Hello,

We run courses in autonomous driving at colleges and build our own teaching vehicles. We need a small four-wheeled drive-by-wire chassis with Ackermann steering, on which students run their own software over CAN. We expect to build 60 a year.

It should carry 200 kg of ballast and equipment at 5 km/h, climb a 20 per cent slope and an 80 mm kerb with it, and turn within a radius of 3 m, measured at its outside. We want 1,600 W of drive power on 48 V, two hours of driving on the flat between charges, and a kerb mass of 90 kg. For doors and vans it may be 1,800 mm long, 950 mm wide with the wheels straight, and 1,200 mm high. It works outdoors in rain, so IP35.

It must stop when it senses an obstacle at either end, when it touches one there, and at a hand button to ISO 13850. If power fails it must stop, and hold itself laden on that slope. People will also push it about by its top, with 200 N.

It has to take what we stock: 120/70-10 wheels (420 mm across, four holes on 100 mm, bore 58 mm); a 16-line lidar (106 mm across, 72 mm high, one 1/4-20 screw and two 4 mm pins 88.9 mm apart), which must see all round; and two GNSS antennas (148 mm across, 5/8-11 thread), at least 900 mm apart.

Parts and labour should stay under 9,000 euros, without lidar, computer and navigation. Our workshop does sheet metal, welding and machining, with two fitters. Our deburring drum takes nothing longer than 300 mm, and there is money for one mould at most.

Regards,
Head of vehicle workshop

## Design

**What the slope and the kerb ask**

My parts tally comes to about 104 kg, not 90, so I size everything for 304 kg laden. On 20 per cent the slope pulls back with 304 × 9.81 × 0.196 = 585 N. On 420 mm wheels, two of them driven, that is 585 × 0.21 / 2 = 61 N m each.

At an 80 mm kerb the axle stands 130 mm above the edge and 165 mm behind it. A driven wheel with a quarter of the weight, 746 N, needs 746 × 0.165 = 123 N m to lift itself. The kerb therefore sets the peak torque and the slope the rated one.

**Motors in the rear wheels**

One central motor with a differential would need 122 N m at the axle and two shafts 210 mm above the floor. Those shafts would cut through the dampers, which cross that height about 79 mm from the centre line. A differential also gives up its pull when one wheel slips. I use two direct-drive hub motors of 800 W: 65 N m rated, 125 N m peak, 117 rpm, which is 9 km/h.

The wheel's middle lies 72 mm outside the upright, between the motor's two bearings. The hollow 24/13 mm axle root sees 746 × 72 / 1,240 mm³ = 43 MPa at rest, so 42CrMo4 leaves room for shocks. The motor's leads run through its bore.

**A narrow spine between steered wheels**

At 28 degrees of lock the front tyre's inner edge comes to about 190 mm from the centre line. A ladder frame as wide as the 530 mm battery box would be hit. So the frame is a spine of four 25.4 mm square S355 tubes, which widens between the axles for the box.

Plate bulkheads 4.76 mm thick stand 55 mm before and behind each axle. One laser-cut outline carries the wishbone pivots, steering gear and rear toe bar. The payload stands on the box lid and bay covers. The top rails carry it alone where the front cover overhangs its bulkhead by 115 mm: 1,000 N × 115 mm / 1,295 mm³ = 89 MPa. With the load midway between the axles, top and lower rails share 1,000 × 900 / 4 = 225 N m a side, about 95 MPa. The top rails have 2 mm walls; the other tubes have 1.6 mm.

**Springs that stay under a flat top**

Upright dampers, 203 mm between eyes, would stand some 74 mm above the frame, in the way of any load wider than it. Laid between double wishbones they stay below it. The price is leverage: the damper moves only 0.32 of the wheel's travel. The springs stiffen to 177 N/mm once loaded, so the wheel rate is 177 × 0.32² = 18 N/mm, and 490 N of payload per wheel takes about 27 of the 42 mm of upward travel.

All four corners share one upright, one steering arm, one tie rod and the same two wishbones. At the rear a fixed toe bar holds the tie rods. This serves the cost aim: one set of jigs and fewer spares.

**Steering with one rack**

A servo on each front wheel would need two drives kept in step by software. One rack ties the wheels together mechanically. Its ±36 mm gives 28 degrees at the inner wheel and 22.5 at the outer, close to the ideal 22.2.

Turning a braked, standing wheel takes about 0.8 × 746 × √(0.12²/8 + 0.069²) = 48 N m. The motor gives 1.27 × 40 × 0.63 = 32 N m at a 15 mm pinion radius, or 2.1 kN. Half of that on the shortest lever, 53 mm at full lock, is 56 N m.

**Brakes that need power to let go**

An electrically applied brake fails the power-loss demand. Here a spring pushes the master cylinder, and an electric cylinder holds it off through a clutch that opens without current. The spring gives 770 N released, under the cylinder's 1 kN, and still 470 N after its full 18 mm. On a 15.9 mm master piston, 25 mm calipers and a 68 mm radius, with friction of 0.35, that makes about 1,050 N at the tyres against 585 N.

The stop button and both bumper contact strips lie in series with the drive contactor's coil and this clutch, so a stop needs no software.

**A deck for instruments**

Two end supports alone would leave a 3 mm aluminium deck spanning 1,150 mm. Some 30 N of instruments in the middle would bend it 30 × 1150³ / (48 × 70,000 × 562) = 24 mm. So two side panels carry its middle down to the box frame. They take a push along the vehicle in their own plane, and the end panels take one from the side.

The antennas stand 1,092 mm apart on the deck. The lidar sits on an A-frame, and looks over the antennas down to about 23 degrees below level. The A is two legs and a plate, because in one piece it is too deep for a press brake.

People will grab the mast too, with 200 N. From the side its legs bend, because the A is open at the top: their lines meet 289 mm above the plate and 685 mm from the feet. With the feet taken as hinges, the top of each 385 mm leg takes 200 × 289 / (2 × 685) × 385 = 16,200 N mm. The leg's own 202 N relieves this by 202 × 19, which leaves 12,400 / 142 = 87 MPa at the plate's M4 screws. Lengthways, at the lidar's top, a foot screw pulls with 200 × 449 / (2 × 140) = 321 N, and bends the side panel's upper flange with 321 × 28 / 102 = 88 MPa. The sheet yields from about 160, so 3 mm legs are enough. Pushed from the side, the mast gives by up to some 20 mm and springs back.

**Making sixty a year**

- Frame: tube sawn and drilled, plates laser-cut, then welded and powder coated.
- Box and rack: 5052 sheet, laser-cut and folded. Sheets over 300 mm do not fit the drum, so their edges are brushed in the flat, before folding.
- Wishbones: laser-cut from 19 mm plate, then bored and reamed. Uprights and steering housing are milled; hubs and axles are turned.
- Small closed shapes such as sensor pods: printed in PA12, which needs no tool.
- Fenders: the one mould, since 240 identical curved pieces a year use it.

Wheels, motor cores, dampers, ball joints, calipers, servo gearbox, battery, controllers and sensors are bought.

**Cables and hoses**

Battery, controllers and converters share the sealed box. Leads leave it through membrane grommets; those to the vehicle's ends run on under the bay covers in bushed 18 mm holes. Brake hoses leave the frame on the upper wishbone's pivot axis and cross to the upright in a free bow, so that neither bump nor lock pulls them tight.

**Assembly and service**

The steering gear is built on the bench and bolted into the welded frame, followed by the four corners. Pivot sleeves are 0.3 mm short per pair, so that the wishbones slide in; the pivot bolts then draw the bulkheads shut. Next come the brake unit, the tub from below with its electronics, and the battery from above. Bumpers, harness, lid, rack, fenders and wheels follow. The lid carries no cables and slides forward from under the rack.

**Check against the brief**

- Payload, 200 kg: met when it stands near the vehicle's middle and rests across both top rails. Wholly over one axle it would use up that axle's upward travel. The bay covers are 4.76 mm thick, level with the lid, and carry it between the rails too. On a foot 100 mm square, which some 188 mm of the sheet's length helps to bear, it makes 2,000 × (143 / 4 − 100 / 8) / (188 × 4.76² / 6) = 65 MPa. A 1.5 mm cover would see about 640, and the sheet yields from about 160. The lid is 3.04 mm thick and would see 2,000 × (143 / 4 − 100 / 8) / (188 × 3.04² / 6) = 161 MPa there, so on the lid the payload must reach both top rails.
- 5 km/h: met; 9 km/h at rated motor speed.
- Slope: met for short climbs only. The slope takes 61 N m a wheel and rolling 5 to 9 more, which is just over the rated 65 and far under the peak of 125. How many minutes the motors stand that is to be tested.
- Kerb: partly missed. Both front wheels square against it from rest need 2 × 746 × 165 / 130 = 1,890 N, and the motors push with 1,190 N. They must take it rolling or one at a time. The rear wheels have 125 N m for 123, which the motors' own weight may use up; one at a time, the other's push adds 595 × 0.13 = 77 N m. Both at once from rest would need a grip of 165 / 130 = 1.27 on the edge, so they too must climb rolling or one at a time; how fast they must roll is to be tested. Is that enough for you? From rest the front wheels would need hub motors too, at more cost and weight.
- Turning radius: met, 2.5 m. With full-width strips on a nose that uses up the 1,800 mm, the outer corner would swing at √(2.34² + 1.36²) = 2.7 m.
- 1,600 W, 48 V: met in short spells. Both motors then draw 48 A through a 50 A main fuse, and steering can add 11 A, so full power is not for steady use.
- Two hours: to be tested. 480 Wh allows 240 W; rolling laden takes about 124 W at the wheels, and computer, lidar and navigation 41 W.
- Mass: missed, about 104 kg by tally. The specification keeps 90 kg as the figure to reach. Would you accept 104 kg, plus the weight of the changes named here?
- Size: met, 1,620 × 820 × 1,080 mm.
- IP35: to be tested. The computer hood has 2 mm vents, so the units under it are sealed themselves.
- Stops: button met in height, 670 mm up where ISO 13850 asks for 600 to 1,700, and it cuts the drives by wire alone. How they stay off once the button or a strip is let go, until someone restarts them, is to be worked out before release; the performance level that the standard asks for is to be proven. Touch partly missed: the strips are 316 mm wide on an 820 mm vehicle, so a post that meets a wheel goes unfelt. The strips must span the full width at both ends; clearing the steered tyres may take a longer nose, and how the strips' ends are carried in front of them is to be worked out. Obstacle sensing depends on the control board's software and is to be tested. Each end has two sensors, 287 mm apart in front and 380 behind, so their beams must first be laid out against the 820 mm width and the stopping distance.
- Holding on the slope without power: partly missed. By calculation the brakes hold it; how long the hydraulic pressure lasts is to be tested. A leak would let it roll, so each rear wheel needs a spring-applied mechanical parking brake with a hand release for pushing. Its place at the hub motor is to be worked out. At 1.5 × 61 = 92 N m it also has room for added weight and worn pads.
- 200 N push: met by calculation, with about 91 MPa in an end panel's foot at the deck and 88 under the mast; the lidar itself is no handle. With the power off the brakes are on, and the spring must be wound back with the release screw, and both parking brakes let go by hand, before anyone can push it.
- Stock wheels, lidar and antennas: met. The hubs have four studs on 100 mm and a pilot for the 58 mm bore; the lidar has its screw and two pins 88.9 mm apart, and nothing else reaches up to its window; the antennas have 5/8-11 posts 1,092 mm apart, for at least 900.
- Students' software over CAN: met in wiring, from the computer through the control board to the steering driver, which also works the brake, and both motor controllers. The board's software is to be tested with it.
- Cost: not costed. Shared corner parts, stock tube and sheet, and a single mould serve it. A priced parts list and your two fitters' hours must be set against the 9,000 euros before release.

Other weak spots: at full lock and bump the tyre passes the box by an estimated 16 mm. Peak motor torque presses the axle key on the aluminium upright with 10.4 kN / (17 × 3 mm) = 204 MPa, against a yield of about 275.

The model that follows does not have the parking brakes and the full-width contact strips yet. Both hold up its release, as do the restart after a stop and the costing; mass and kerb await your answer.

design.py (build123d, millimetres) builds the pieces and their assembly, and ends with product, the parts list, where each made piece names the folder of its shop programs. Its other words: bodies: what moves as one, the first standing still; joins: how the copies of a body hold; joints: a tree, each at 0 in the pose drawn; stops: copies that meet at the end of a range; loops: pins that close a linkage; couples: gears, screws, belts and cables; rolls: how it runs on the floor; springs: their two ends; cables: drawn only; order: each copy with the way it comes from, and how far; show: about six seconds of the product at work; along: threaded on before the wire is fixed; carries: the load of its use; yearly: how many are made in a year; spec: the ratings, loads, sizes and flows of such a product; drives: what moves each axis; tools: tool points with their payload. Part 1 of 4:

FILE: design.py
"""Drive-by-wire teaching chassis with Ackermann steering and a sensor rack. The front is -y, the vehicle's left is +x."""

import math
from contextlib import contextmanager
from functools import cache

from build123d import *


# ---------------------------------------------------------------- whole vehicle
LENGTH, WIDTH, HEIGHT = 1620, 820, 1080
WHEELBASE, FRONT_TRACK, REAR_TRACK = 900, 686, 692
NOSE_Y = -730
TAIL_Y = NOSE_Y + LENGTH  # the tail's overhang
TYRE_D, TYRE_W = 420, 120  # 120/70-10
AXLE_Z = TYRE_D / 2
AXLE_Y = WHEELBASE / 2
CORNERS = {"front left": (1, 1), "front right": (-1, 1), "rear left": (1, -1), "rear right": (-1, -1)}
FRONT, REAR = list(CORNERS)[:2], list(CORNERS)[2:]

# ---------------------------------------------------------------- stock and holes
T_COVER, T_BOX, T_BUMPER, T_SHEET, T_PLATE, T_STAY, T_ARM = 1.52, 1.9, 2.28, 3.04, 4.76, 6.35, 19.05
TUBE, TUBE_WALL, TOP_RAIL_WALL, TUBE_R, BAR_W = 25.4, 1.6, 2, 2.5, 50.8
CLEAR = {3: 3.4, 4: 4.5, 5: 5.5, 6: 6.6, 8: 9, 12: 12.2}
PITCH = {3: 0.5, 4: 0.7, 5: 0.8, 6: 1, 8: 1.25, 10: 1.5, 12: 1.75, 16: 2}
CLINCH = {4: (5.4, 7.9, 2), 6: (8.7, 11, 4)}  # hole, body, height
RIVNUT_HOLE, RIVNUT_HEAD, RIVNUT_L, FLAT_HEAD = 9, 10, 14, (13, 1.5)
GROMMET_HOLE, SMALL_WAY = 30, 14
WELD_GAP, SLEEVE_D, SLEEVE_WALL, SLEEVE_HOLE, WELD_CHAMFER = 0.2, 11.112, 2.2, 11.2, 1.2
PRESS = 0.02  # how much a seat in aluminium is smaller than the ring that it takes
HUB_PRESS = {42: 0.035, 47: 0.035, 55: 0.04}  # the same for the wheel bearings: tight to over 80 C, and as much as C3 play bears when cold

# ---------------------------------------------------------------- frame
FRAME_TOP, FLOOR_Z = 275, 135.5
TOP_RAIL_X, LOW_RAIL_X = 84, 40
TOP_RAIL_Z = FRAME_TOP - TUBE / 2
LOW_RAIL_BOTTOM = FLOOR_Z + T_BOX
LOW_RAIL_Z, LOW_RAIL_TOP = LOW_RAIL_BOTTOM + TUBE / 2, LOW_RAIL_BOTTOM + TUBE
RAIL_INSIDE, RAIL_OUTSIDE = TOP_RAIL_X - TUBE / 2, TOP_RAIL_X + TUBE / 2
BAR_L, BAR_SETBACK, BAR_SCREW = 336, 27, 31  # the bar's face lies behind the bumper's, its screws behind its face
BAR_Y = (NOSE_Y + BAR_SETBACK + BAR_W / 2, TAIL_Y - BAR_SETBACK - BAR_W / 2)
BAR_SCREW_Y = (NOSE_Y + BAR_SETBACK + BAR_SCREW, TAIL_Y - BAR_SETBACK - BAR_SCREW)
RAIL_FROM, RAIL_TO = BAR_Y[0] + BAR_W / 2, BAR_Y[1] - BAR_W / 2
BAY = 55  # from the axle to each bulkhead
BAY_OUT = BAY + T_PLATE
LOW_RAIL_L = 2 * (AXLE_Y + 70)
BOX_Y, BOX_L = 0, 370
CROSS_L = 2 * RAIL_INSIDE
CROSS_DY = BOX_L / 2 - TUBE / 2
BOX_HALF, WALL_DY, SEAM = 265, BOX_L / 2 - 4, 2
SIDE_RAIL_X, BOX_TUBE_L = BOX_HALF - BAR_W / 2, BOX_HALF - BAR_W - RAIL_OUTSIDE
OUTRIGGER_L, OUTRIGGER_Y = 120, 610
CABLE_WAY, WAY_D = (52, 260), 18  # cable ways
FIREWALL_WAY = (52, 222)  # and one in the middle

# ---------------------------------------------------------------- covers and battery box
COVER_L, COVER_SCREW, COVER_Y = 410, 185, (-420, 395)
LID_W, LID_SCREW = 474, (226, 110)
GASKET_T = 2.4  # squeezed by 37 per cent, to the height of the rivet nuts' heads
TUB_R, TUB_SIDE_SCREW, TUB_FLOOR_SCREW = 25, 75, 90
BATTERY, BATTERY_SCREW = (130, 250, 82), 140
CONSOLE_FROM, CONSOLE_SKIRT, CONSOLE_SCREW_Y = 650, 55, 668  # the control panel on the tail
CONTROLS_Y, CONTROL_BOX, CONTROL_RIM, CONTROL_SCREW, CONTROL_WAY = 716, (88, 80, 60), 4, (53, 26), 38  # the closed box under it
CONTROL_SEAT = 1.7  # its gasket is squeezed by 29 per cent
CHARGE_AT, GAUGE_AT, SOCKET_AT, KEY_AT = ((x, CONTROLS_Y + y) for y in (-18, 18) for x in (21, -21))
ISOLATOR_AT, PANEL_HOLE = (100, 222), 22.3  # the battery's main switch, in the left side of the box

# ---------------------------------------------------------------- sensor rack
RACK_Y, DECK_Z, DECK_W, DECK_HALF = -28, 634, 240, 608
SHELF_TOP = DECK_Z - T_SHEET
SHELF_BOTTOM = SHELF_TOP - T_SHEET
BEND_R, FLANGE = 3.2, 33
VENT_D, ROW_PITCH, VENT_PITCH = 28, 40.5, 39.5
END_FOOT, END_ROWS, END_PITCH, END_FIRST_ROW = 665, (5, 4, 5, 4, 5), 36.5, 97.5
END_SLOT = (134, 26)
END_SCREW = RACK_Y - BAR_SCREW_Y[0]
DECK_SCREW = (80, DECK_HALF - 19)
SIDE_TOP, SIDE_FOOT, SIDE_ROWS, SIDE_FIRST_ROW = 194, 263, (6, 7, 8, 7, 8, 7, 6), 58
SIDE_SCREW_X, SIDE_SCREWS = 247, (-150, 0, 150)
MAST_W, MAST_TOP, MAST_FOOT, MAST_ROWS, MAST_FIRST_ROW = 196, 81, 185, (2, 3, 4, 3, 4, 3, 2), 73
MAST_SCREW, ROOF_SCREW, SHELF_SCREW_DY = (166, 70), (62, 80), 160
LIDAR_D, LIDAR_H, LIDAR_PINS, LIDAR_SCREW = 106, 72, 88.9, 6.35  # 1/4-20 screw and two 4 mm pins
LIDAR_HOLE, PIN_L = 7.1, 8  # the screw only clamps; a round pin locates the lidar and a diamond pin clocks it
DIAMOND_D, DIAMOND_LAND, DIAMOND_WAIST = 3.98, 1, 3.4  # its head takes up 0.14 each way in the pins' distance
MAST_Z = HEIGHT - LIDAR_H
HOOD_W, HOOD_L, HOOD_H, HOOD_FOOT = 248, 236, 101, 18
HOOD_SCREW = (HOOD_W / 2 + 10, 90)
DECK_WAY, DECK_WAY_D, HOOD_WAY, ROOF_WAY = (-60, 92), 25, (80, 45), (-32, 68)  # cable ways
SHELF_WINDOWS = [((0, -111), (210, 50)), ((-22, -5), (124, 130)), ((0, 156), (210, 70))]  # middle and size; they lie under the deck
STOP_AT = (0, 290)  # on the deck behind the hood, 670 above the floor as ISO 13850 asks
ANTENNA_Y, ANTENNA_TOP, ANTENNA_D = 546, 792, 148
BASE_D, BASE_H, BASE_PCD, POST_D, POST_L, POST_BORE, POST_TIP = 106, 30, 50, 18, 74, 6.35, 20
POST_THREAD = (15.875, 2.309)  # 5/8-11 survey thread

# ---------------------------------------------------------------- bumpers and range sensors
BUMPER_L, CAP_T, CAP_SPIGOT, STRIP = 332, 11, 16, (316, 4, 54)
BUMPER_TOP = FRAME_TOP - TUBE
BUMPER_H, BUMPER_FACE, BUMPER_KEEL, BUMPER_DEPTH = 116, 82, 70, 104
STRIP_DOWN, STRIP_SCREW = 52, 120
SENSOR_X, REAR_SENSOR_X, SENSOR_SCREW = 143.5, 190, 11.5
POD_W, POD_H, POD_Z, POD_FRONT, POD_BACK, POD_WALL = 44, 46, 55, 45, 35, 3  # the lenses lie 7 behind the shell's face, 11 behind the strip's
BRACKET_WEB, POD_SCREW, SENSOR_D = 21, (14, 37), 18
BAR_HOLES = [s * x for s in (1, -1) for x in (TOP_RAIL_X, SENSOR_X - SENSOR_SCREW, SENSOR_X + SENSOR_SCREW)]

# ---------------------------------------------------------------- suspension: x from the centre line, z from the floor
LOWER_PIVOT, UPPER_PIVOT = (72, 146), (118, 274)
LOWER_BALL_X, UPPER_BALL_X, BALL_SEAT, BALL_NECK = 260, 248, 30, 26
DAMPER_TOP, DAMPER_FOOT_X, EYE_W, EYE_PLAY = (24, 238), 205, 14, 0.25
SPRING_FROM, SPRING_L, SPRING_FREE, SPRING_D, SPRING_WIRE = 62, 108, 114, 42, 7
DROOP, BUMP = -5, 13  # degrees of the lower arm from the unladen ride height: the wheel drops 16 and rises 42; the full payload takes 26 of these
PIVOT_D, PIVOT_BORE, PIVOT_HOLE, PIVOT_FLANGE, BUSH_D, BUSH_L, BUSH_FLANGE, ARM_PLAY = 12, 8.2, 8.4, 2, 14, 12, (20, 1), 0.15
PIVOT_ROOM = 0.15  # between each sleeve and its bulkhead, so that a wishbone slides into the welded frame; the pivot bolt draws it shut
ARM_HALF, ARM_EYE, ARM_BOSS, DAMPER_BOLT_HALF = BAY - PIVOT_FLANGE - BUSH_FLANGE[1] - ARM_PLAY, 14, 22, 34
LOWER_HEEL, UPPER_HEEL, ARM_WEB = 14, 11, (10, 24)  # how far the eyes reach behind the pivot; the web that ties the lower arm's legs
HUB_X, UPRIGHT_T, UPRIGHT_BORE = 274, 38, 24  # the upright's outer face
UPRIGHT_HALF = UPPER_PIVOT[1] - AXLE_Z - BALL_NECK
LUG, LUG_HOLE, BOSS_HALF, STAY_HOLE = (42, 24), (33, 14), 17, (10, 29)
STUD_DEPTH = 16

# ---------------------------------------------------------------- steering
TIE_Y, TIE_Z, TIE_NECK, TIE_BALL, TIE_GRIP, TIE_STUD = 88, 206, 20, 22, 18, 38
TIE_X = HUB_X - UPRIGHT_T - T_ARM / 2  # the arm aims at the middle of the rear axle
MODULE, TEETH, BACKLASH = 1.5, 20, 0.04
RACK_D, RACK_HALF, RACK_PITCH_LINE, RACK_TEETH, RACK_BEVEL = 20, 82, 7, 21, 9.4
PINION_R = MODULE * TEETH / 2
PINION_Z = TIE_Z - RACK_PITCH_LINE - PINION_R
RACK_TRAVEL = 36  # 28 degrees at the inner wheel, 22.5 at the outer
RACK_RATIO = math.radians(PINION_R)
GEAR_HALF, GEAR_T, GEAR_LOW, GEAR_HIGH = 44, 50, 163.5, 238
GEAR_BOLTS = [(36, 223), (-36, 223), (24, 170), (-24, 170)]
GEAR_POCKET, GEAR_SHOULDER, GEAR_SEAT, RACK_BUSH = 36, 8, 14, (23, 15)
YOKE_BORE, YOKE_TOP, YOKE_THREAD = 14, 20, 14  # the yoke's top, from the rack's axis
PLUNGER_IN = 4  # how far the plunger's pin is pressed in; it then pushes with 87 N
SPRING_PLUNGER_D = 16  # thread, M
SPRING_PLUNGER_L = 32  # body length, without the nose
SPRING_PLUNGER_NOSE = 7.5  # pin diameter
SPRING_PLUNGER_S = 5  # stroke; the nose stands out as far
SPRING_PLUNGER_SLOT = 0  # screwdriver slot's width; 0 with a hexagon socket
SPRING_PLUNGER_HEX = 5  # hexagon socket across flats; 0 with a slot
SPRING_PLUNGER_DEEP = 5  # depth of the slot or socket
WORM_CENTRES, REDUCER_T, CUFF = 34, 64, (36, 3)
STOP_RING, BUSH_SUNK = 26, 0.5  # 2 past full lock an inner joint lands on this ring of the housing, clear of the bush
SERVO_X, SERVO_W, SERVO_L, SERVO_PCD, SERVO_FLANGE = 52, 60, 115, 70, 8
MAGNET_GAP, PINION_FOOT, JOURNALS = 1, 7.5, (12.01, 13.98)
ANGLE_SCREW, TOE_BOLT_X, TOE_BAR = 16, 52, (38.1, 19.05)
INNER_BALL = 14
TIE_L = TIE_X - RACK_HALF - INNER_BALL
TIE_ROD_FROM, TIE_ROD_AF, TIE_ROD_HEX, TIE_ROD_L, SOCKET_L = 30, 14.287, 55, 79, 35

# ---------------------------------------------------------------- hubs, along the axle from the upright's outer face
RIM_OFFSET, RIM_DISC, RIM_BORE, STUD_PCD, STUD_FLANGE = 24, 8, 58, 100, 8
STUD_HOLE, STUD_KNURL, NUT_CONE = 11, 11.3, (15, 3.5)  # the studs' serrations cut 0.15 a side into their holes; the nuts seat in cones of 60 degrees
FRONT_FACE, REAR_FACE = FRONT_TRACK / 2 + RIM_OFFSET - HUB_X, REAR_TRACK / 2 + RIM_OFFSET - HUB_X
DISC_D, DISC_T, DISC_FACE, DISC_BORE, DISC_PCD, DISC_BOSS = 160, 3, 18, 56, 70, 84
CALIPER_R, CALIPER_HOLE = 68, (84, 28)
FRONT_BEARINGS, SPACER_L = (24, 64), 26
HUB_WASHER = (17, 30, 4)  # EN 14399-6 M16; it carries the nut's load out past the rounded edge of the bearing's bore
MOTOR_D, DRUM_D, MOTOR_BORE, MOTOR_PCD, COVER_FACE, DRUM_FROM, STACK = 214, 206, 198, 206, 31, 34, (42, 40)
REAR_BEARINGS, END_FLOAT, SEAL_AT, STATOR_SEAT, END_CAP = (26, 88), 0.2, 15.5, (53, 81), (37, 7)
AXLE_BORE, LEAD_HOLE, MOTOR_CABLE, GUIDE_THREAD = 13, (8, 46), 8, 12
AXLE_KEYS = [(-17, 25, UPRIGHT_BORE / 2), (sum(STATOR_SEAT) / 2, 25, 15)]  # middle, length, radius of the seat; DIN 6885 8 x 7
PINION_KEY = (80, 32, 7)  # DIN 6885 5 x 5

# ---------------------------------------------------------------- fenders
FENDER_X = (FRONT_TRACK + REAR_TRACK) / 4
FENDER_W, FENDER_L, FENDER_WALL, FENDER_DRAFT = WIDTH - 2 * FENDER_X, 262, 2.5, 3
FENDER_CROWN, FENDER_ARC, FENDER_SKIRT, FENDER_SHOULDER, FENDER_LEAN = 250, 168, 222, 20, 6
FENDER_RIBS, STAY_W, STAY_TOP = (-24, 0, 24), 30, 231
STAY_CRANK, CRANK_Z = 12.5, (86, 126)  # the stay steps inboard above the upper ball joint, and passes the tyre at 15
FENDER_SCREWS = [(x, y) for x in (-12, 12) for y in (14, -14)]

# ---------------------------------------------------------------- units on the floor of the box: place, size
UNITS = {
    "Motor controller": ([(156, -122), (156, -40)], (96, 78, 42)),
    "Converter": ([(-170, -125), (156, 130)], (84, 60, 32)),  # the vehicle's, and the accessory socket's
    "Contactor": ([(122, 49)], (40, 44, 56)),
    "Fuse block": ([(185, 49)], (64, 70, 30)),
    "Steering driver": ([(-135, -10)], (56, 76, 34)),
    "Radio receiver": ([(-205, -10)], (44, 34, 16)),
}
PLUGS = {  # on top of each unit
    "Motor controller": {"supply": (17, -22), "motor": (38, -22), "bus in": (-38, -22), "bus out": (-38, 22)},
    "Converter": {"supply": (25, 15), "out": (-25, 15)},
    "Contactor": {"in": (11, 14), "out": (11, -14), "coil": (-11, 14)},
    "Fuse block": {"battery": (-20, 26), "charger": (0, 26), "key": (20, 26), "to contactor": (-20, 9), "accessory": (20, 9), "from contactor": (-20, -8), "converter": (20, -8),
                   "steering": (-20, -25), "right": (0, -25), "left": (20, -25)},
    "Steering driver": {"motor": (-14, -26), "supply": (14, -26), "brake": (14, 0), "bus in": (-14, 26), "bus out": (14, 26)},
    "Radio receiver": {"board": (-10, 0), "aerial": (10, 0)},
    "Navigation unit": {"computer": (0, -25), "front": (0, 5), "rear": (0, 25)},
}
BATTERY_PLUG, ISOLATOR_PLUGS, COMPUTER_PLUGS, PLUG = 111, {"in": 11, "out": -11}, {"board": -38, "lidar": -62, "navigation": 40}, (12, 10, 6)
EAR, EAR_T = 12, 3
BOARD_AT, BOARD, BOARD_HOLES, STANDOFF = (-135, 97), (76, 104, 1.6), (33, 47), 10
BOARD_PLUGS = {
    "12 V": (-23, 44), "computer": (-9, 44), "clutch": (5, 44), "stop button": (17, 45),
    "rear strip": (32, 35), "rear left sensor": (32, 23), "rear right sensor": (32, 10), "gauge": (32, -3), "coil": (32, -15), "drives": (32, -28),
    "front strip": (21, -46), "front left sensor": (9, -46), "front right sensor": (-4, -46), "angle sensor": (-17, -46),
    "radio": (-32, -33), "front pressure": (-32, -19), "rear pressure": (-32, -5),
}
COMPUTER_AT, COMPUTER = (-22, -15), (150, 140, 62)
NAVIGATOR_AT, NAVIGATOR = (92, -10), (44, 80, 34)

# ---------------------------------------------------------------- brake unit, across the lower rails behind the box
BRAKE_Y, BRAKE_AXIS, BRAKE_SPAN, BRAKE_BAR, BRAKE_STROKE = 280, 38, 104, (57.15, 63.5), 18
BRAKE_BORE, SPRING_ROOM, ACTUATOR_HOLE, ACTUATOR_FLANGE, CYLINDER_HOLE, CYLINDER_FLANGE = 22, (38, 84), 20, 8, 21, 14
BRAKE_WIRE, BRAKE_SPRING_D, BRAKE_COILS, BRAKE_FREE, BRAKE_FITTED, BRAKE_PILOT = 4.5, 36, 8, 102, 56, 2
ACTUATOR_D, ACTUATOR_L, ACTUATOR_PLUGS = 47, 150, {"clutch": -85, "motor": -125}
OUTLET_X, OUTLETS = 12, {"front": -40, "rear": -88}

ABOVE, BELOW = (Align.CENTER, Align.CENTER, Align.MIN), (Align.CENTER, Align.CENTER, Align.MAX)
X, Y, Z = (1, 0, 0), (0, 1, 0), (0, 0, 1)
NX, NY, NZ = (-1, 0, 0), (0, -1, 0), (0, 0, -1)


# ================================================================ helpers
def spot(origin, z=Z, x=None):
    """A place whose z, and x if given, point those ways."""
    return Location(Plane(origin=origin, z_dir=z, x_dir=x or (Y if z[0] else X)))


def four(x, y, x0=0, y0=0):
    return [(x0 + i * x, y0 + j * y) for j in (-1, 1) for i in (1, -1)]


def ring(pcd, count, start=0):
    return [(pcd / 2 * math.cos(a), pcd / 2 * math.sin(a)) for a in (math.radians(start + 360 * k / count) for k in range(count))]


def both_sides(half):
    """An outline that is symmetric about its first axis."""
    return [*half, *((p[0], -p[1], *p[2:]) for p in half[::-1] if p[1])]


def outline(points):
    """A face through (u, v) or (u, v, corner radius)."""
    with BuildSketch(mode=Mode.PRIVATE) as face:
        Polygon(*(p[:2] for p in points), align=None)
        for u, v, r in (p for p in points if len(p) > 2):
            fillet(face.vertices().sort_by_distance((u, v, 0))[0], r)
    return face.sketch_local


def folded(line, t, r=None):
    """The section of sheet t thick, folded along a centre line of (u, v) or (u, v, inside radius)."""
    sides = {1: [], -1: []}
    ways = [(Vector(b[:2]) - Vector(a[:2])).normalized() for a, b in zip(line, line[1:])]
    for p, a, b in zip(line, [ways[0], *ways], [*ways, ways[-1]]):
        out, turn = Vector(-a.Y - b.Y, a.X + b.X) * (t / 2 / (1 + a.dot(b))), a.cross(b).Z
        inside = p[2] if len(p) > 2 else r or t
        for s, side in sides.items():
            side.append((p[0] + s * out.X, p[1] + s * out.Y, *([inside + t * (s * turn < 0)] if abs(turn) > 1e-6 else [])))
    return outline(sides[1] + sides[-1][::-1])


def broken(profile):
    """A lathe profile of (r, z) or (r, z, chamfer), with its chamfers drawn out."""
    out = []
    for a, p, b in zip([profile[-1], *profile], profile, [*profile[1:], profile[0]]):
        here = Vector(p[:2])
        out += [tuple(here + (Vector(q[:2]) - here).normalized() * p[2])[:2] for q in (a, b)] if len(p) > 2 else [p]
    return out


def spin(section, mode=Mode.ADD):
    """Revolves a half section of (r, z) about z, in the part being built."""
    revolve(Plane.XZ * section, Axis.Z, mode=mode)


def turn(profile, mode=Mode.ADD):
    spin(outline(broken(profile)), mode)


def drill(places, d, depth, plane=Plane.XY):
    """Holes at (u, v) of a plane, depth to each side of it."""
    with Locations(*(plane * Pos(*p) for p in places)):
        Cylinder(d / 2, 2 * depth, mode=Mode.SUBTRACT)


def blind(places, d, depth, plane=Plane.XY, point=None):
    """Blind holes into a face; point is the diameter of the drill that goes on 4 deeper and leaves its cone."""
    with Locations(*(plane * Pos(*p) for p in places)):
        Cylinder(d / 2, depth, align=BELOW, mode=Mode.SUBTRACT)
        if point:
            Cylinder(point / 2, depth + 4, align=BELOW, mode=Mode.SUBTRACT)
    if point:
        with Locations(*(plane * Pos(*p, -depth - 4) for p in places)):
            Cone(0, point / 2, 0.3 * point, align=BELOW, mode=Mode.SUBTRACT)


def post(d, z0, z1, places=((0, 0),), plane=Plane.XY, mode=Mode.ADD):
    with Locations(*(plane * Pos(*p, min(z0, z1)) for p in places)):
        Cylinder(d / 2, abs(z1 - z0), align=ABOVE, mode=mode)


def block(x0, x1, y0, y1, z0, z1, mode=Mode.ADD):
    with Locations(((x0 + x1) / 2, (y0 + y1) / 2, (z0 + z1) / 2)):
        Box(abs(x1 - x0), abs(y1 - y0), abs(z1 - z0), mode=mode)


def hexagon(af, z0, z1, plane=Plane.XY, mode=Mode.ADD):
    corners = ring(af / math.cos(math.pi / 6), 6)
    extrude(plane.offset(z0) * outline(corners), z1 - z0, dir=plane.z_dir, mode=mode)


def slope(top, foot, across):
    """The mid-plane of a leaning panel: its x runs across, its y down the slope from the top corner."""
    down = (Vector(foot) - Vector(top)).normalized()
    return Plane(origin=top, x_dir=across, z_dir=Vector(across).cross(down))


def vents(rows, first, pitch):
    return [((k - (n - 1) / 2) * pitch, first + row * ROW_PITCH) for row, n in enumerate(rows) for k in range(n)]


# ================================================================ frame: welded steel tube and plate
def tube(length, w=TUBE, wall=TUBE_WALL):
    """A length of tube along y, in the part being built."""
    section = outline([(*p, TUBE_R) for p in both_sides([(w / 2, TUBE / 2), (-w / 2, TUBE / 2)])])
    bore = outline([(*p, TUBE_R - wall) for p in both_sides([(w / 2 - wall, TUBE / 2 - wall), (wall - w / 2, TUBE / 2 - wall)])])
    extrude(Plane.XZ * (section - bore), length / 2, both=True)


def rivnut_holes(places):
    with Locations(*places):
        CounterSinkHole(RIVNUT_HOLE / 2, RIVNUT_HEAD / 2, 2 * TUBE_WALL, counter_sink_angle=90)


def sleeve_holes(places):
    """Through both walls, each with a chamfer for a weld that is dressed flush."""
    with Locations(*(spot((*p, s * TUBE / 2), (0, 0, s)) for p in places for s in (1, -1))):
        CounterSinkHole(SLEEVE_HOLE / 2, SLEEVE_HOLE / 2 + WELD_CHAMFER, 2 * TUBE_WALL, counter_sink_angle=90)


RAIL_MID = (RAIL_FROM + RAIL_TO) / 2
TOP_RAIL_SCREWS = [*(y + s * COVER_SCREW for y in COVER_Y for s in (-1, 1)), RACK_Y + END_SCREW, CONSOLE_SCREW_Y]
# Rivet nuts of each tube, in its own coordinates: place and the way that the face looks.
RIVNUTS = {
    "Top rail": [((0, y - RAIL_MID, TUBE / 2), Z) for y in TOP_RAIL_SCREWS],
    "Lower rail": [((0, BOX_Y + s * dy, side * TUBE / 2), (0, 0, side)) for dy, side in ((BATTERY_SCREW, 1), (TUB_FLOOR_SCREW, -1)) for s in (-1, 1)],
    "Side rail": [*(((BAR_W / 2, s * TUB_SIDE_SCREW, 0), X) for s in (-1, 1)), *(((SIDE_SCREW_X - SIDE_RAIL_X, y, TUBE / 2), Z) for y in SIDE_SCREWS)],
    "Outrigger": [((0, REAR_SENSOR_X + s * SENSOR_SCREW - RAIL_OUTSIDE - OUTRIGGER_L / 2, TUBE / 2), Z) for s in (-1, 1)],
}
LID_NUTS = {"Top rail": [(0, BOX_Y + s * CROSS_DY - RAIL_MID) for s in (-1, 1)], "Side rail": both_sides([(LID_SCREW[0] - SIDE_RAIL_X, LID_SCREW[1])])}
RAIL_SCREWS = [(0, BRAKE_Y)]
TUBE_LENGTHS = {"Top rail": RAIL_TO - RAIL_FROM, "Lower rail": LOW_RAIL_L, "Side rail": BOX_L, "Outrigger": OUTRIGGER_L, "Cross tube": CROSS_L, "Box tube": BOX_TUBE_L}


def frame_tube(name, w=TUBE, wall=TUBE_WALL):
    with BuildPart() as part:
        tube(TUBE_LENGTHS[name], w, wall)
        if name in RIVNUTS:
            rivnut_holes([spot(*nut) for nut in RIVNUTS[name]])
        if name in LID_NUTS:
            drill(LID_NUTS[name], RIVNUT_HOLE, 2 * wall, Plane.XY.offset(TUBE / 2))
        if name == "Lower rail":
            sleeve_holes(RAIL_SCREWS)
    return part.part


@cache
def make_top_rail():
    return frame_tube("Top rail", wall=TOP_RAIL_WALL)


@cache
def make_lower_rail():
    return frame_tube("Lower rail")


@cache
def make_side_rail():
    return frame_tube("Side rail", BAR_W)


@cache
def make_outrigger():
    return frame_tube("Outrigger")


@cache
def make_cross_tube():
    return frame_tube("Cross tube")


@cache
def make_box_tube():
    return frame_tube("Box tube")


BAR_SCREWS = [(BAR_SCREW - BAR_W / 2, y) for y in BAR_HOLES]


@cache
def make_bumper_bar():
    with BuildPart() as bar:
        tube(BAR_L, BAR_W)
        sleeve_holes(BAR_SCREWS)
    return bar.part


@cache
def make_crush_sleeve():
    """Welded through a tube wherever a screw clamps across it."""
    with BuildPart() as part:
        Cylinder(SLEEVE_D / 2, TUBE)
        Cylinder(SLEEVE_D / 2 - SLEEVE_WALL, TUBE, mode=Mode.SUBTRACT)
    return part.part


def mirrored(points):
    return [*points, *((-p[0], *p[1:]) for p in points[::-1])]


PIVOT_HOLES, CABLE_WAYS = mirrored([LOWER_PIVOT, UPPER_PIVOT]), mirrored([CABLE_WAY])
LOW_NOTCH = [(LOW_RAIL_X - TUBE / 2 - WELD_GAP, LOW_RAIL_BOTTOM), (LOW_RAIL_X - TUBE / 2 - WELD_GAP, LOW_RAIL_TOP), (LOW_RAIL_X + TUBE / 2 + WELD_GAP, LOW_RAIL_TOP)]
FIREWALL_WAYS = [*mirrored([FIREWALL_WAY]), (0, FIREWALL_WAY[1])]


@cache
def make_bulkhead():
    """Carries the wishbone pivots and the steering gear; drawn at its height above the floor."""
    (lx, lz), (ux, uz), notch, under = LOWER_PIVOT, UPPER_PIVOT, TUBE / 2 + WELD_GAP, FRAME_TOP - TUBE
    half = [*LOW_NOTCH, (LOW_RAIL_X + notch, lz - 13), (lx + 15, lz - 13, 10), (lx + 17, lz + 55, 30), (ux + 15, uz - 25, 20), (ux + 15, uz + 14, 12),
            (TOP_RAIL_X + notch + 5, uz + 14, 4), (TOP_RAIL_X + notch, FRAME_TOP), (TOP_RAIL_X + notch, under), (TOP_RAIL_X - notch, under), (TOP_RAIL_X - notch, FRAME_TOP - 1),
            (37, FRAME_TOP - 1, 3), (33, under + 2, 8)]
    with BuildPart() as plate:
        with BuildSketch(Plane.XZ):
            add(outline(mirrored(half)))
            with Locations((0, PINION_Z)):
                SlotOverall(44, 26, mode=Mode.SUBTRACT)  # the angle sensor looks through here
            with Locations((0, 216)):
                SlotOverall(48, 22, mode=Mode.SUBTRACT)
        extrude(amount=T_PLATE / 2, both=True)
        drill(PIVOT_HOLES, PIVOT_HOLE, T_PLATE, Plane.XZ)
        drill([*GEAR_BOLTS, *mirrored([(TOE_BOLT_X, TIE_Z)])], CLEAR[6], T_PLATE, Plane.XZ)
        drill(mirrored([DAMPER_TOP]), 14, T_PLATE, Plane.XZ)  # a driver reaches the damper bolts
        drill(CABLE_WAYS, WAY_D, T_PLATE, Plane.XZ)
    return plate.part


@cache
def make_damper_hanger():
    x, z = DAMPER_TOP
    with BuildPart() as plate:
        with BuildSketch(Plane.XZ):
            add(outline(mirrored([(x + 7, z - 12, 8), (x + 17, z + 7, 5), (RAIL_INSIDE, z + 10), (RAIL_INSIDE, FRAME_TOP - 1)])))
        extrude(amount=T_SHEET / 2, both=True)
        drill(mirrored([DAMPER_TOP]), 8.2, T_SHEET, Plane.XZ)
        drill(CABLE_WAYS, WAY_D, T_SHEET, Plane.XZ)
    return plate.part


@cache
def make_firewall():
    with BuildPart() as plate:
        with BuildSketch(Plane.XZ):
            add(outline(mirrored([*LOW_NOTCH, (LOW_NOTCH[2][0], LOW_RAIL_BOTTOM), (RAIL_OUTSIDE, LOW_RAIL_BOTTOM), (RAIL_OUTSIDE, FRAME_TOP - TUBE)])))
        extrude(amount=T_BOX / 2, both=True)
        drill(FIREWALL_WAYS, GROMMET_HOLE, T_BOX, Plane.XZ)
    return plate.part


# ================================================================ battery box and covers
def ears(size):
    """The two screws of a unit, beyond the ends of its longer side."""
    reach = (max(size[:2]) + EAR) / 2
    return [(s * reach, 0) if size[0] > size[1] else (0, s * reach) for s in (-1, 1)]


UNIT_SCREWS = [(x + dx, y + dy) for places, size in UNITS.values() for x, y in places for dx, dy in ears(size)]
LID_SCREWS = four(TOP_RAIL_X, CROSS_DY) + four(*LID_SCREW)
WALL_H = FRAME_TOP - TUBE - LOW_RAIL_BOTTOM - SEAM
BOARD_SCREWS = four(*BOARD_HOLES, *BOARD_AT)


@cache
def make_tub():
    x, t, top = BOX_HALF + T_BOX / 2, T_BOX, FRAME_TOP - FLOOR_Z - 1
    with BuildPart() as tub:
        with BuildSketch(Plane.XZ):
            add(folded([(-x, top), (-x, t / 2, TUB_R), (x, t / 2, TUB_R), (x, top)], t))
        extrude(amount=BOX_L / 2, both=True)
        drill([(s * TUB_SIDE_SCREW, TOP_RAIL_Z - FLOOR_Z) for s in (-1, 1)], CLEAR[6], 2 * x, Plane.YZ)
        drill([(ISOLATOR_AT[0], ISOLATOR_AT[1] - FLOOR_Z)], PANEL_HOLE, t, Plane.YZ.offset(x))
        drill(four(LOW_RAIL_X, TUB_FLOOR_SCREW), CLEAR[6], 2 * t)
        drill(UNIT_SCREWS, 4, 2 * t)  # for flush clinch studs, which leave the floor watertight
        drill(BOARD_SCREWS, 3, 2 * t)
    return tub.part


@cache
def make_tub_wall():
    with BuildPart() as wall:
        with BuildSketch(Plane.XZ):
            add(outline([(RAIL_OUTSIDE + SEAM, 0), (BOX_HALF, 0, TUB_R), (BOX_HALF, WALL_H), (RAIL_OUTSIDE + SEAM, WALL_H)]))
        extrude(amount=T_BOX / 2, both=True)
    return wall.part


@cache
def make_box_lid():
    with BuildPart() as lid:
        with BuildSketch():
            RectangleRounded(LID_W, BOX_L, 8)
        extrude(amount=T_SHEET)
        drill(LID_SCREWS, CLEAR[6], 2 * T_SHEET)
    return lid.part


@cache
def make_lid_gasket():
    """At its free thickness, under the lid."""
    with BuildPart() as gasket:
        with BuildSketch():
            RectangleRounded(LID_W, BOX_L, 8)
            RectangleRounded(2 * (BOX_HALF - BAR_W), BOX_L - 2 * TUBE, 5, mode=Mode.SUBTRACT)
        extrude(amount=-GASKET_T)
        drill(LID_SCREWS, FLAT_HEAD[0] + 0.5, GASKET_T)
    return gasket.part


@cache
def make_bay_cover():
    """Carries payload between the top rails, level with the lid."""
    with BuildPart() as cover:
        with BuildSketch():
            RectangleRounded(2 * RAIL_OUTSIDE - 4, COVER_L, 5)
        extrude(amount=T_PLATE)
        drill(four(TOP_RAIL_X, COVER_SCREW), CLEAR[6], 2 * T_PLATE)
    return cover.part


@cache
def make_console():
    """The control panel on the tail; its origin lies on the frame's top, over its front edge."""
    x, t, length = RAIL_OUTSIDE + 3, T_BOX, BAR_SCREW_Y[1] + 14 - CONSOLE_FROM
    local = lambda places: [(u, v - CONSOLE_FROM) for u, v in places]
    with BuildPart() as console:
        with BuildSketch(Plane.XZ):
            add(folded([(-x, -CONSOLE_SKIRT), (-x, t / 2), (x, t / 2), (x, -CONSOLE_SKIRT)], t, 2))
        extrude(amount=-length)
        for s in (-1, 1):  # the skirts stop short of the bumper
            block(s * (RAIL_OUTSIDE - 3), s * (x + t), TAIL_Y - BUMPER_DEPTH - 12 - CONSOLE_FROM, length, -CONSOLE_SKIRT, t, Mode.SUBTRACT)
        drill(local(mirrored([(TOP_RAIL_X, CONSOLE_SCREW_Y), (TOP_RAIL_X, BAR_SCREW_Y[1])])), CLEAR[6], 2 * t)
        drill(local([KEY_AT, GAUGE_AT]), PANEL_HOLE, 2 * t)
        drill(local([CHARGE_AT, SOCKET_AT]), 16.2, 2 * t)
        drill(local(four(*CONTROL_SCREW, 0, CONTROLS_Y)), 3.9, 2 * t)
    return console.part


@cache
def make_control_box():
    """Closes the backs of the key, gauge and sockets. Its bosses meet the console, and so set the gasket's squeeze."""
    (w, length, deep), t, rim, seat = CONTROL_BOX, T_BOX, CONTROL_RIM, Plane.XY.offset(-CONTROL_SEAT)
    with BuildPart() as box:
        with BuildSketch(seat):
            RectangleRounded(w, length, 6)
        extrude(amount=CONTROL_SEAT - deep)
        with BuildSketch(seat):
            RectangleRounded(w + 2 * rim, length + 2 * rim, 6 + rim)
        extrude(amount=-3)
        for x, y in four(*CONTROL_SCREW):
            block(x / 2, x, y - 1.5, y + 1.5, -15, -CONTROL_SEAT)
        post(8, -15, 0, four(*CONTROL_SCREW))
        with BuildSketch():
            RectangleRounded(w - 2 * t, length - 2 * t, 6 - t)
        extrude(amount=t - deep, mode=Mode.SUBTRACT)
        blind(four(*CONTROL_SCREW), 2.7, 13)
        drill([(0, -CONTROL_WAY)], GROMMET_HOLE, 2 * t, Plane.XZ.offset(length / 2))
    return box.part


@cache
def make_control_gasket():
    """At its free thickness, under the console."""
    w, length, _ = CONTROL_BOX
    with BuildPart() as gasket:
        with BuildSketch():
            RectangleRounded(w + 2 * CONTROL_RIM, length + 2 * CONTROL_RIM, 6 + CONTROL_RIM)
            RectangleRounded(w - 2 * T_BOX, length - 2 * T_BOX, 6 - T_BOX, mode=Mode.SUBTRACT)
        extrude(amount=-GASKET_T)
    return gasket.part


# ================================================================ sensor rack: folded aluminium sheet
COMPUTER_FEET = tuple(four((COMPUTER[0] + EAR) / 2, 50))
COMPUTER_SCREWS = [(COMPUTER_AT[0] + u, COMPUTER_AT[1] + v) for u, v in COMPUTER_FEET]
NAVIGATOR_SCREWS = [(NAVIGATOR_AT[0] + u, NAVIGATOR_AT[1] + v) for u, v in ears(NAVIGATOR)]
BASE_SCREWS = ring(BASE_PCD, 4, 45)
SHELF_SCREWS = four(MAST_SCREW[0], SHELF_SCREW_DY, 0, BOX_Y - RACK_Y)


@cache
def make_deck():
    with BuildPart() as deck:
        with BuildSketch():
            RectangleRounded(DECK_W, 2 * DECK_HALF, 3)
        extrude(amount=T_SHEET)
        drill(four(*DECK_SCREW), CLEAR[6], 2 * T_SHEET)
        drill(COMPUTER_SCREWS + NAVIGATOR_SCREWS, CLEAR[4], 2 * T_SHEET)
        drill([(u, v + s * ANTENNA_Y) for s in (-1, 1) for u, v in BASE_SCREWS], CLEAR[5], 2 * T_SHEET)
        drill([(0, -ANTENNA_Y), (0, ANTENNA_Y)], 13, 2 * T_SHEET)
        drill([DECK_WAY], DECK_WAY_D, 2 * T_SHEET)
        drill([STOP_AT], PANEL_HOLE, 2 * T_SHEET)
    return deck.part


@cache
def make_shelf():
    with BuildPart() as shelf:
        with BuildSketch():
            with Locations((0, BOX_Y - RACK_Y)):
                RectangleRounded(2 * SIDE_TOP, BOX_L, 3)
            for middle, size in SHELF_WINDOWS:
                with Locations(middle):
                    RectangleRounded(*size, 10, mode=Mode.SUBTRACT)
        extrude(amount=T_SHEET)
        drill(four(*MAST_SCREW), CLEAR[6], 2 * T_SHEET)
        drill(SHELF_SCREWS, CLINCH[6][0], 2 * T_SHEET)
        drill(COMPUTER_SCREWS + NAVIGATOR_SCREWS + four(*HOOD_SCREW), CLINCH[4][0], 2 * T_SHEET)
        drill([DECK_WAY], DECK_WAY_D + 7, 2 * T_SHEET)
    return shelf.part


@cache
def make_end_panel():
    """Drawn as the rear one, with y from the rack's middle and z from the frame's top."""
    t = T_SHEET
    top, foot = (DECK_HALF, SHELF_TOP - FRAME_TOP - t / 2), (END_FOOT, t / 2)
    face = slope((0, *top), (0, *foot), X)
    with BuildPart() as panel:
        with BuildSketch(Plane.YZ):
            add(folded([(top[0] - FLANGE, top[1]), top, foot, (foot[0] - FLANGE, foot[1])], t, BEND_R))
        extrude(amount=DECK_W / 2, both=True)
        drill(vents(END_ROWS, END_FIRST_ROW, END_PITCH), VENT_D, t, face)
        with BuildSketch(face):
            with Locations((0, END_FIRST_ROW - ROW_PITCH), (0, END_FIRST_ROW + len(END_ROWS) * ROW_PITCH)):
                RectangleRounded(*END_SLOT, 10)
        extrude(amount=t, both=True, mode=Mode.SUBTRACT)
        drill(mirrored([(TOP_RAIL_X, END_SCREW)]), CLEAR[6], 2 * t)
        drill(mirrored([DECK_SCREW]), CLINCH[6][0], t, Plane.XY.offset(top[1]))
    return panel.part


@cache
def make_side_panel():
    t = T_SHEET
    top, foot = (SIDE_TOP, SHELF_BOTTOM - FRAME_TOP - t / 2), (SIDE_FOOT, t / 2)
    with BuildPart() as panel:
        with BuildSketch(Plane.XZ):
            add(folded([(MAST_SCREW[0] - 14, top[1]), top, foot, (LID_W / 2 + 1, foot[1])], t, BEND_R))
        extrude(amount=BOX_L / 2, both=True)
        drill(vents(SIDE_ROWS, SIDE_FIRST_ROW, VENT_PITCH), VENT_D, t, slope((top[0], 0, top[1]), (foot[0], 0, foot[1]), Y))
        drill([(SIDE_SCREW_X, y) for y in SIDE_SCREWS], CLEAR[6], 2 * t)
        # the mast stands off the panel's middle, so each of its screws has a hole for either side
        mast = [s * MAST_SCREW[1] + k * (RACK_Y - BOX_Y) for s in (-1, 1) for k in (-1, 1)]
        drill([(MAST_SCREW[0], y) for y in (*mast, -SHELF_SCREW_DY, SHELF_SCREW_DY)], CLEAR[6], t, Plane.XY.offset(top[1]))
    return panel.part


@cache
def make_mast_leg():
    """One side of the A-frame."""
    t = T_SHEET
    top, foot = (MAST_TOP, MAST_Z - SHELF_TOP - 1.5 * t), (MAST_FOOT, t / 2)
    with BuildPart() as leg:  # two legs and a plate, as the whole A is too deep for a press brake
        with BuildSketch(Plane.XZ):
            add(folded([(ROOF_SCREW[0] - 12, top[1]), top, foot, (MAST_SCREW[0] - 14, t / 2)], t, BEND_R))
        extrude(amount=MAST_W / 2, both=True)
        drill(vents(MAST_ROWS, MAST_FIRST_ROW, VENT_PITCH), VENT_D, t, slope((top[0], 0, top[1]), (foot[0], 0, foot[1]), Y))
        drill(both_sides([MAST_SCREW]), CLINCH[6][0], 2 * t)
        drill(both_sides([ROOF_SCREW]), CLINCH[4][0], t, Plane.XY.offset(top[1]))
    return leg.part


@cache
def make_lidar_plate():
    with BuildPart() as plate:
        with BuildSketch():
            RectangleRounded(2 * MAST_TOP, MAST_W, 3)
        extrude(amount=-T_SHEET)
        drill(four(*ROOF_SCREW), CLEAR[4], T_SHEET)
        drill([(0, 0)], LIDAR_HOLE, T_SHEET)
        drill([(0, s * LIDAR_PINS / 2) for s in (-1, 1)], 4 - PRESS, T_SHEET)
        drill([ROOF_WAY], SMALL_WAY, T_SHEET)
    return plate.part


@cache
def make_computer_hood():
    """Its origin lies on the shelf. The ends stop on the deck, and lap the sides at the corners."""
    t, x, z = T_COVER, (HOOD_W - T_COVER) / 2, HOOD_H - T_COVER / 2
    y, bend, seam = (HOOD_L - t) / 2, 2, 0.7
    relief, low = t + bend + 0.5, T_SHEET + 0.5
    with BuildPart() as hood:
        with BuildSketch(Plane.XZ):
            add(folded([(-x - HOOD_FOOT, t / 2), (-x, t / 2), (-x, z), (x, z), (x, t / 2), (x + HOOD_FOOT, t / 2)], t, bend))
        extrude(amount=HOOD_L / 2 - relief, both=True)
        with BuildSketch(Plane.YZ):
            add(folded([(-y, low), (-y, z), (y, z), (y, low)], t, bend))
        extrude(amount=HOOD_W / 2 - relief, both=True)
        for s in (-1, 1):
            block(s * (x - t / 2), s * (x + t / 2), t + seam - HOOD_L / 2, HOOD_L / 2 - t - seam, relief + 1, HOOD_H - relief - 1)
            block(-HOOD_W / 2, HOOD_W / 2, s * (y - t / 2), s * (y + t / 2), low, HOOD_H - relief - 1)
        drill(four(*HOOD_SCREW), CLEAR[4], 2 * t)
        drill([HOOD_WAY], SMALL_WAY, t, Plane.YZ.offset(-x))  # the lidar's cable
        with BuildSketch(Plane.XZ.offset(-y)):  # vents in the rear end, too narrow for the 2.5 probe of IP3X; what lies behind them is sealed
            with Locations((0, HOOD_H / 2)), GridLocations(9, 0, 22, 1):
                SlotOverall(64, 2, rotation=90)
        extrude(amount=t, both=True, mode=Mode.SUBTRACT)
    return hood.part


BASE_PROFILE = [(6, 0, 0.3), (BASE_D / 2, 0, 0.5), (BASE_D / 2, 11), (32, BASE_H - 7), (29, BASE_H - 7), (26, BASE_H), (6, BASE_H, 0.3)]
POST_FOOT = BASE_H + 4
POST_PROFILE = [(POST_BORE / 2, -POST_FOOT), (6, -POST_FOOT, 1), (6, -4), (4.7, -4), (4.7, 0), (POST_D / 2, 0, 0.3), (POST_D / 2, POST_L, 0.3), (6.3, POST_L), (6.3, POST_L + 4),
                (POST_THREAD[0] / 2, POST_L + 4), (POST_THREAD[0] / 2, POST_L + POST_TIP, 1.5), (POST_BORE / 2, POST_L + POST_TIP)]


@cache
def make_antenna_base():
    with BuildPart() as base:
        turn(BASE_PROFILE)
        blind(BASE_SCREWS, 5, 12, Plane(origin=(0, 0, 0), x_dir=X, z_dir=NZ), 4.2)
    return base.part


@cache
def make_antenna_post():
    with BuildPart() as stem:
        turn(POST_PROFILE)
    return stem.part


# ================================================================ bumpers and range sensors: y outward from the shell's face, z from its top
SHELL_LINE = [(-BUMPER_KEEL - 6, -T_BUMPER / 2), (-T_BUMPER / 2, -T_BUMPER / 2, 5), (-T_BUMPER / 2, -BUMPER_FACE, 5), (-BUMPER_KEEL, -BUMPER_H + 1, 5), (-BUMPER_DEPTH + 6, -BUMPER_FACE - 6)]
BUMPER_SCREW = STRIP[1] - BAR_SETBACK - BAR_SCREW
CHIN = slope((0, *SHELL_LINE[2][:2]), (0, *SHELL_LINE[3][:2]), X)
CAP_SCREWS = [(BUMPER_L / 2 - CAP_SPIGOT / 2, v) for v in (20, 56)]


@cache
def make_bumper_shell():
    with BuildPart() as shell:
        with BuildSketch(Plane.YZ):
            add(folded(SHELL_LINE, T_BUMPER))
        extrude(amount=BUMPER_L / 2, both=True)
        drill([(x, BUMPER_SCREW) for x in BAR_HOLES], CLINCH[6][0], 2 * T_BUMPER)
        drill(mirrored([(STRIP_SCREW, -STRIP_DOWN)]), CLEAR[4], 2 * T_BUMPER, Plane.XZ)
        drill([(0, -STRIP_DOWN)], 10, 2 * T_BUMPER, Plane.XZ)
        drill(mirrored(CAP_SCREWS), 3.9, T_BUMPER, CHIN)
    return shell.part


def bumper_cap(side):
    """side is 1 or -1: the end of the shell, along x, that it closes."""
    d, f, k, h = BUMPER_DEPTH, BUMPER_FACE, BUMPER_KEEL, BUMPER_H
    rim = [(1, 0, 6), (1, -f - 1, 6), (-k, -h - 1.5, 6), (-d, -f - 5, 6), (-d, -22, 6), (-d + 24, 0, 6)]
    panel = [(-11, -12, 4), (-11, -f + 7, 4), (-k + 3, -h + 14, 4), (-d + 12, -f, 4), (-d + 12, -27, 4), (-d + 29, -12, 4)]
    inset = T_BUMPER / 2 + 0.3
    chin = [tuple(CHIN.from_local_coords((0, v, -inset if CHIN.z_dir.Z < 0 else inset)))[1:] for v in (8, 68)]
    spigot = [(-T_BUMPER - 0.3, -12), (-T_BUMPER - 0.3, -f + 6), *chin, (chin[1][0], chin[1][1] + 16), (-14, -f + 12), (-14, -12)]
    end = lambda x: Plane.YZ.offset(side * x)
    with BuildPart() as cap:
        extrude(end(BUMPER_L / 2) * outline(rim), CAP_T, dir=(side, 0, 0))
        fillet(cap.faces().sort_by(Axis.X)[-(side > 0)].edges(), 3)
        extrude(end(BUMPER_L / 2 + CAP_T) * outline(panel), 7, dir=(-side, 0, 0), mode=Mode.SUBTRACT)
        extrude(end(BUMPER_L / 2) * outline(spigot), CAP_SPIGOT, dir=(-side, 0, 0))
        drill([(side * u, v) for u, v in CAP_SCREWS], 2.7, 13, CHIN)
    return cap.part


@cache
def make_bumper_cap_left():
    return bumper_cap(1)


@cache
def make_bumper_cap_right():
    return bumper_cap(-1)


@cache
def make_sensor_bracket():
    """y outward from its screws, z from the tube's top."""
    t = T_SHEET
    with BuildPart() as bracket:
        with BuildSketch(Plane.YZ):
            add(folded([(-12, t / 2), (BRACKET_WEB, t / 2), (BRACKET_WEB, POD_Z - t / 2), (POD_FRONT - 2, POD_Z - t / 2)], t, BEND_R))
        extrude(amount=POD_W / 2, both=True)
        drill(mirrored([(SENSOR_SCREW, 0)]), CLEAR[6], 2 * t)
        drill(mirrored([POD_SCREW]), 3.9, t, Plane.XY.offset(POD_Z - t / 2))
    return bracket.part

@cache
def make_sensor_pod():
    w, half = POD_WALL, POD_W / 2
    with BuildPart() as pod:
        with BuildSketch(Plane.YZ):
            add(outline([(POD_FRONT, 0), (POD_FRONT, POD_H), (15, POD_H, 20), (-POD_BACK, POD_H - 9), (-POD_BACK + 4, 0)]))
        extrude(amount=half, both=True)
        fillet(pod.edges().filter_by_position(Axis.Z, 1, 2 * POD_H), 2)
        with BuildSketch(Plane.YZ):
            add(outline([(POD_FRONT - w, 0), (POD_FRONT - w, POD_H - w), (15, POD_H - w, 17), (w - POD_BACK, POD_H - 11.5), (w + 4 - POD_BACK, 0)]))
        extrude(amount=half - w, both=True, mode=Mode.SUBTRACT)
        for s in (-1, 1):  # screw bosses
            block(s * 10, s * (half - 1), POD_SCREW[1] - 4, POD_SCREW[1] + 4, 0, 13)
        blind(mirrored([POD_SCREW]), 2.7, 11, Plane(origin=(0, 0, 0), x_dir=NX, z_dir=NZ))
        drill([(0, POD_H / 2 + 1)], SENSOR_D + 0.5, w + 1, Plane.XZ.offset(-POD_FRONT))
    return pod.part


# ================================================================ suspension
LOWER_L, UPPER_L = LOWER_BALL_X - LOWER_PIVOT[0], UPPER_BALL_X - UPPER_PIVOT[0]
DAMPER_ON_ARM, ARM_FORK = DAMPER_FOOT_X - LOWER_PIVOT[0], ARM_HALF - ARM_EYE
PIVOT_L, PIVOT_COLLAR = BAY - PIVOT_ROOM, PIVOT_FLANGE - PIVOT_ROOM
PIVOT_PROFILE = [(PIVOT_BORE / 2, 0), (BUSH_FLANGE[0] / 2, 0), (BUSH_FLANGE[0] / 2, PIVOT_COLLAR), (PIVOT_D / 2 - 0.02, PIVOT_COLLAR), (PIVOT_D / 2 - 0.02, PIVOT_L, 0.5), (PIVOT_BORE / 2, PIVOT_L)]


@cache
def make_pivot_sleeve():
    """Two meet in each wishbone. The bolt clamps them between both bulkheads, which so share the arm's thrust; only the bushes turn."""
    with BuildPart() as part:
        turn(PIVOT_PROFILE)
    return part.part


def wishbone(length, heel, half, fork):
    """A plate with its pivot along y at the origin and its ball joint at x = length, in the part being built."""
    extrude(outline(both_sides([(-heel, ARM_FORK), (-heel, ARM_HALF, 1), (20, ARM_HALF, 20), *half, (length + ARM_BOSS, ARM_BOSS, ARM_BOSS - 1)])), T_ARM / 2, both=True)
    extrude(outline(both_sides([(-heel - 1, ARM_FORK), *fork])), T_ARM, both=True, mode=Mode.SUBTRACT)
    drill([(0, 0)], BUSH_D - PRESS, BAY, Plane.XZ)
    drill([(length, 0)], BALL_SEAT - PRESS, T_ARM)


@cache
def make_lower_arm():
    """A closed triangle: a web ties its legs beside the pivot, and the damper's spring lies in its window."""
    x, slot = DAMPER_ON_ARM, EYE_W / 2 + EYE_PLAY
    with BuildPart() as arm:
        wishbone(LOWER_L, LOWER_HEEL, [(x - 28, 41, 40), (x - 12, DAMPER_BOLT_HALF, 8), (x + 12, DAMPER_BOLT_HALF, 20), (LOWER_L - 12, ARM_BOSS, 20)], [(ARM_WEB[0], ARM_FORK, 5)])
        extrude(outline(both_sides([(ARM_WEB[1], ARM_FORK - 1, 10), (x - 17, 23, 8), (x - 13, slot, 3), (x + 15, slot, 5)])), T_ARM, both=True, mode=Mode.SUBTRACT)
        drill([(x, 0)], 8.2, BAY, Plane.XZ)
    return arm.part


@cache
def make_upper_arm():
    with BuildPart() as arm:
        wishbone(UPPER_L, UPPER_HEEL, [(UPPER_L - 12, ARM_BOSS, 30)], [(16, ARM_FORK, 15), (UPPER_L - 28, 11, 9)])
    return arm.part


UPRIGHT_OUTLINE = both_sides(mirrored([(LUG[0], LUG[1], 6), (BOSS_HALF + 4, LUG[1], 7), (BOSS_HALF, UPRIGHT_HALF, 4)]))
STUD_HOLES = [((UPPER_BALL_X - HUB_X, 0, UPRIGHT_HALF), Z), ((LOWER_BALL_X - HUB_X, 0, -UPRIGHT_HALF), NZ)]


@cache
def make_upright():
    """The same at all four corners. x runs outboard from its outer face; the keyway takes the hub motor's reaction."""
    with BuildPart() as upright:
        extrude(Plane.YZ * outline(UPRIGHT_OUTLINE), UPRIGHT_T, dir=NX)
        drill([(0, 0)], UPRIGHT_BORE, UPRIGHT_T, Plane.YZ)
        block(-UPRIGHT_T, 0, 0, UPRIGHT_BORE / 2 + 3.3, -4, 4, Mode.SUBTRACT)
        drill(four(*LUG_HOLE), 8, UPRIGHT_T, Plane.YZ)
        blind(mirrored([STAY_HOLE]), 6, 11, Plane.YZ, 5)
        for at, way in STUD_HOLES:
            blind([(0, 0)], 12, STUD_DEPTH + 1, Plane(origin=at, z_dir=way), 10.2)
    return upright.part


TIE_SEAT = TIE_Z - AXLE_Z - TIE_NECK


@cache
def make_steering_arm():
    (y, z), seat = LUG_HOLE, TIE_SEAT
    with BuildPart() as arm:
        with BuildSketch(Plane.XZ):
            add(outline([(y - 10, z + 10, 6), (y + 11, z + 10, 8), (TIE_Y - 20, seat, 8), (TIE_Y + 13, seat, 2), (TIE_Y + 13, seat - TIE_GRIP, 2), (y + 20, seat - TIE_GRIP, 15), (y - 10, -z - 10, 6)]))
        extrude(amount=T_ARM / 2, both=True)
        drill([(y, z), (y, -z)], CLEAR[8], T_ARM, Plane.XZ)
        drill([(TIE_Y, 0)], CLEAR[12], TIE_GRIP, Plane.XY.offset(seat))
    return arm.part


@cache
def make_caliper_plate():
    r, y = CALIPER_HOLE
    with BuildPart() as plate:
        with BuildSketch():
            add(outline(both_sides([(LUG_HOLE[0] - 10, LUG[1], 6), (CALIPER_R, y + 10, 20), (r + 11, y + 10, 9), (r + 11, 18, 2), (CALIPER_R - 18, 18, 17)])))
        extrude(amount=T_PLATE)
        drill(both_sides([LUG_HOLE, CALIPER_HOLE]), CLEAR[8], 2 * T_PLATE)
    return plate.part


@cache
def make_brake_disc():
    with BuildPart() as disc:
        with BuildSketch():
            Circle(DISC_D / 2)
            Circle(DISC_BORE / 2 + 0.15, mode=Mode.SUBTRACT)
            for k in range(6):
                SlotArc(CenterArc((0, 0), 49, 60 * k + 10, 38), 9, mode=Mode.SUBTRACT)
        extrude(amount=DISC_T)
        drill(ring(DISC_PCD, 4), CLEAR[6], DISC_T)
        drill(ring(128, 12) + ring(144, 12, 15), 6, DISC_T)
    return disc.part


STAY_X = HUB_X - FENDER_X
STAY_HOOD = STAY_X - STAY_CRANK - 4
FENDER_AXIS = Axis((0, 0, FENDER_CROWN - FENDER_ARC), X)


@cache
def make_fender_stay():
    """In the fender's coordinates. Its slots give the forward lean on either side of the vehicle."""
    t, w, head, foot = T_STAY, STAY_W / 2, FENDER_SCREWS[0][1] + 8, STAY_HOLE[1] - 10
    x, cranked = STAY_X + t / 2, STAY_X + t / 2 - STAY_CRANK
    waist = [(head - 2, foot, 3), (head - 2, foot + 22, 8), (w, 75, 20), (w, STAY_TOP - 35, 10), (head, STAY_TOP - 20, 6), (head, STAY_TOP)]
    with BuildPart() as stay:
        with BuildSketch(Plane.XZ):
            add(folded([(x, foot), (x, CRANK_Z[0]), (cranked, CRANK_Z[1]), (cranked, STAY_TOP - t / 2), (FENDER_SCREWS[-1][0] + 8, STAY_TOP - t / 2)], t, 10))
        extrude(amount=head, both=True)
        extrude(Plane.YZ * outline(mirrored(waist)), FENDER_W, both=True, mode=Mode.INTERSECT)
        with BuildSketch(mode=Mode.PRIVATE) as slots:
            for y, z in mirrored([STAY_HOLE]):
                SlotArc(CenterArc((0, 0), math.hypot(y, z), math.degrees(math.atan2(z, y)) - FENDER_LEAN, 2 * FENDER_LEAN), CLEAR[6])
        extrude(Plane.YZ.offset(STAY_X) * slots.sketch, t, both=True, mode=Mode.SUBTRACT)
        drill(FENDER_SCREWS, 3.9, t, Plane.XY.offset(STAY_TOP))
    return stay.part
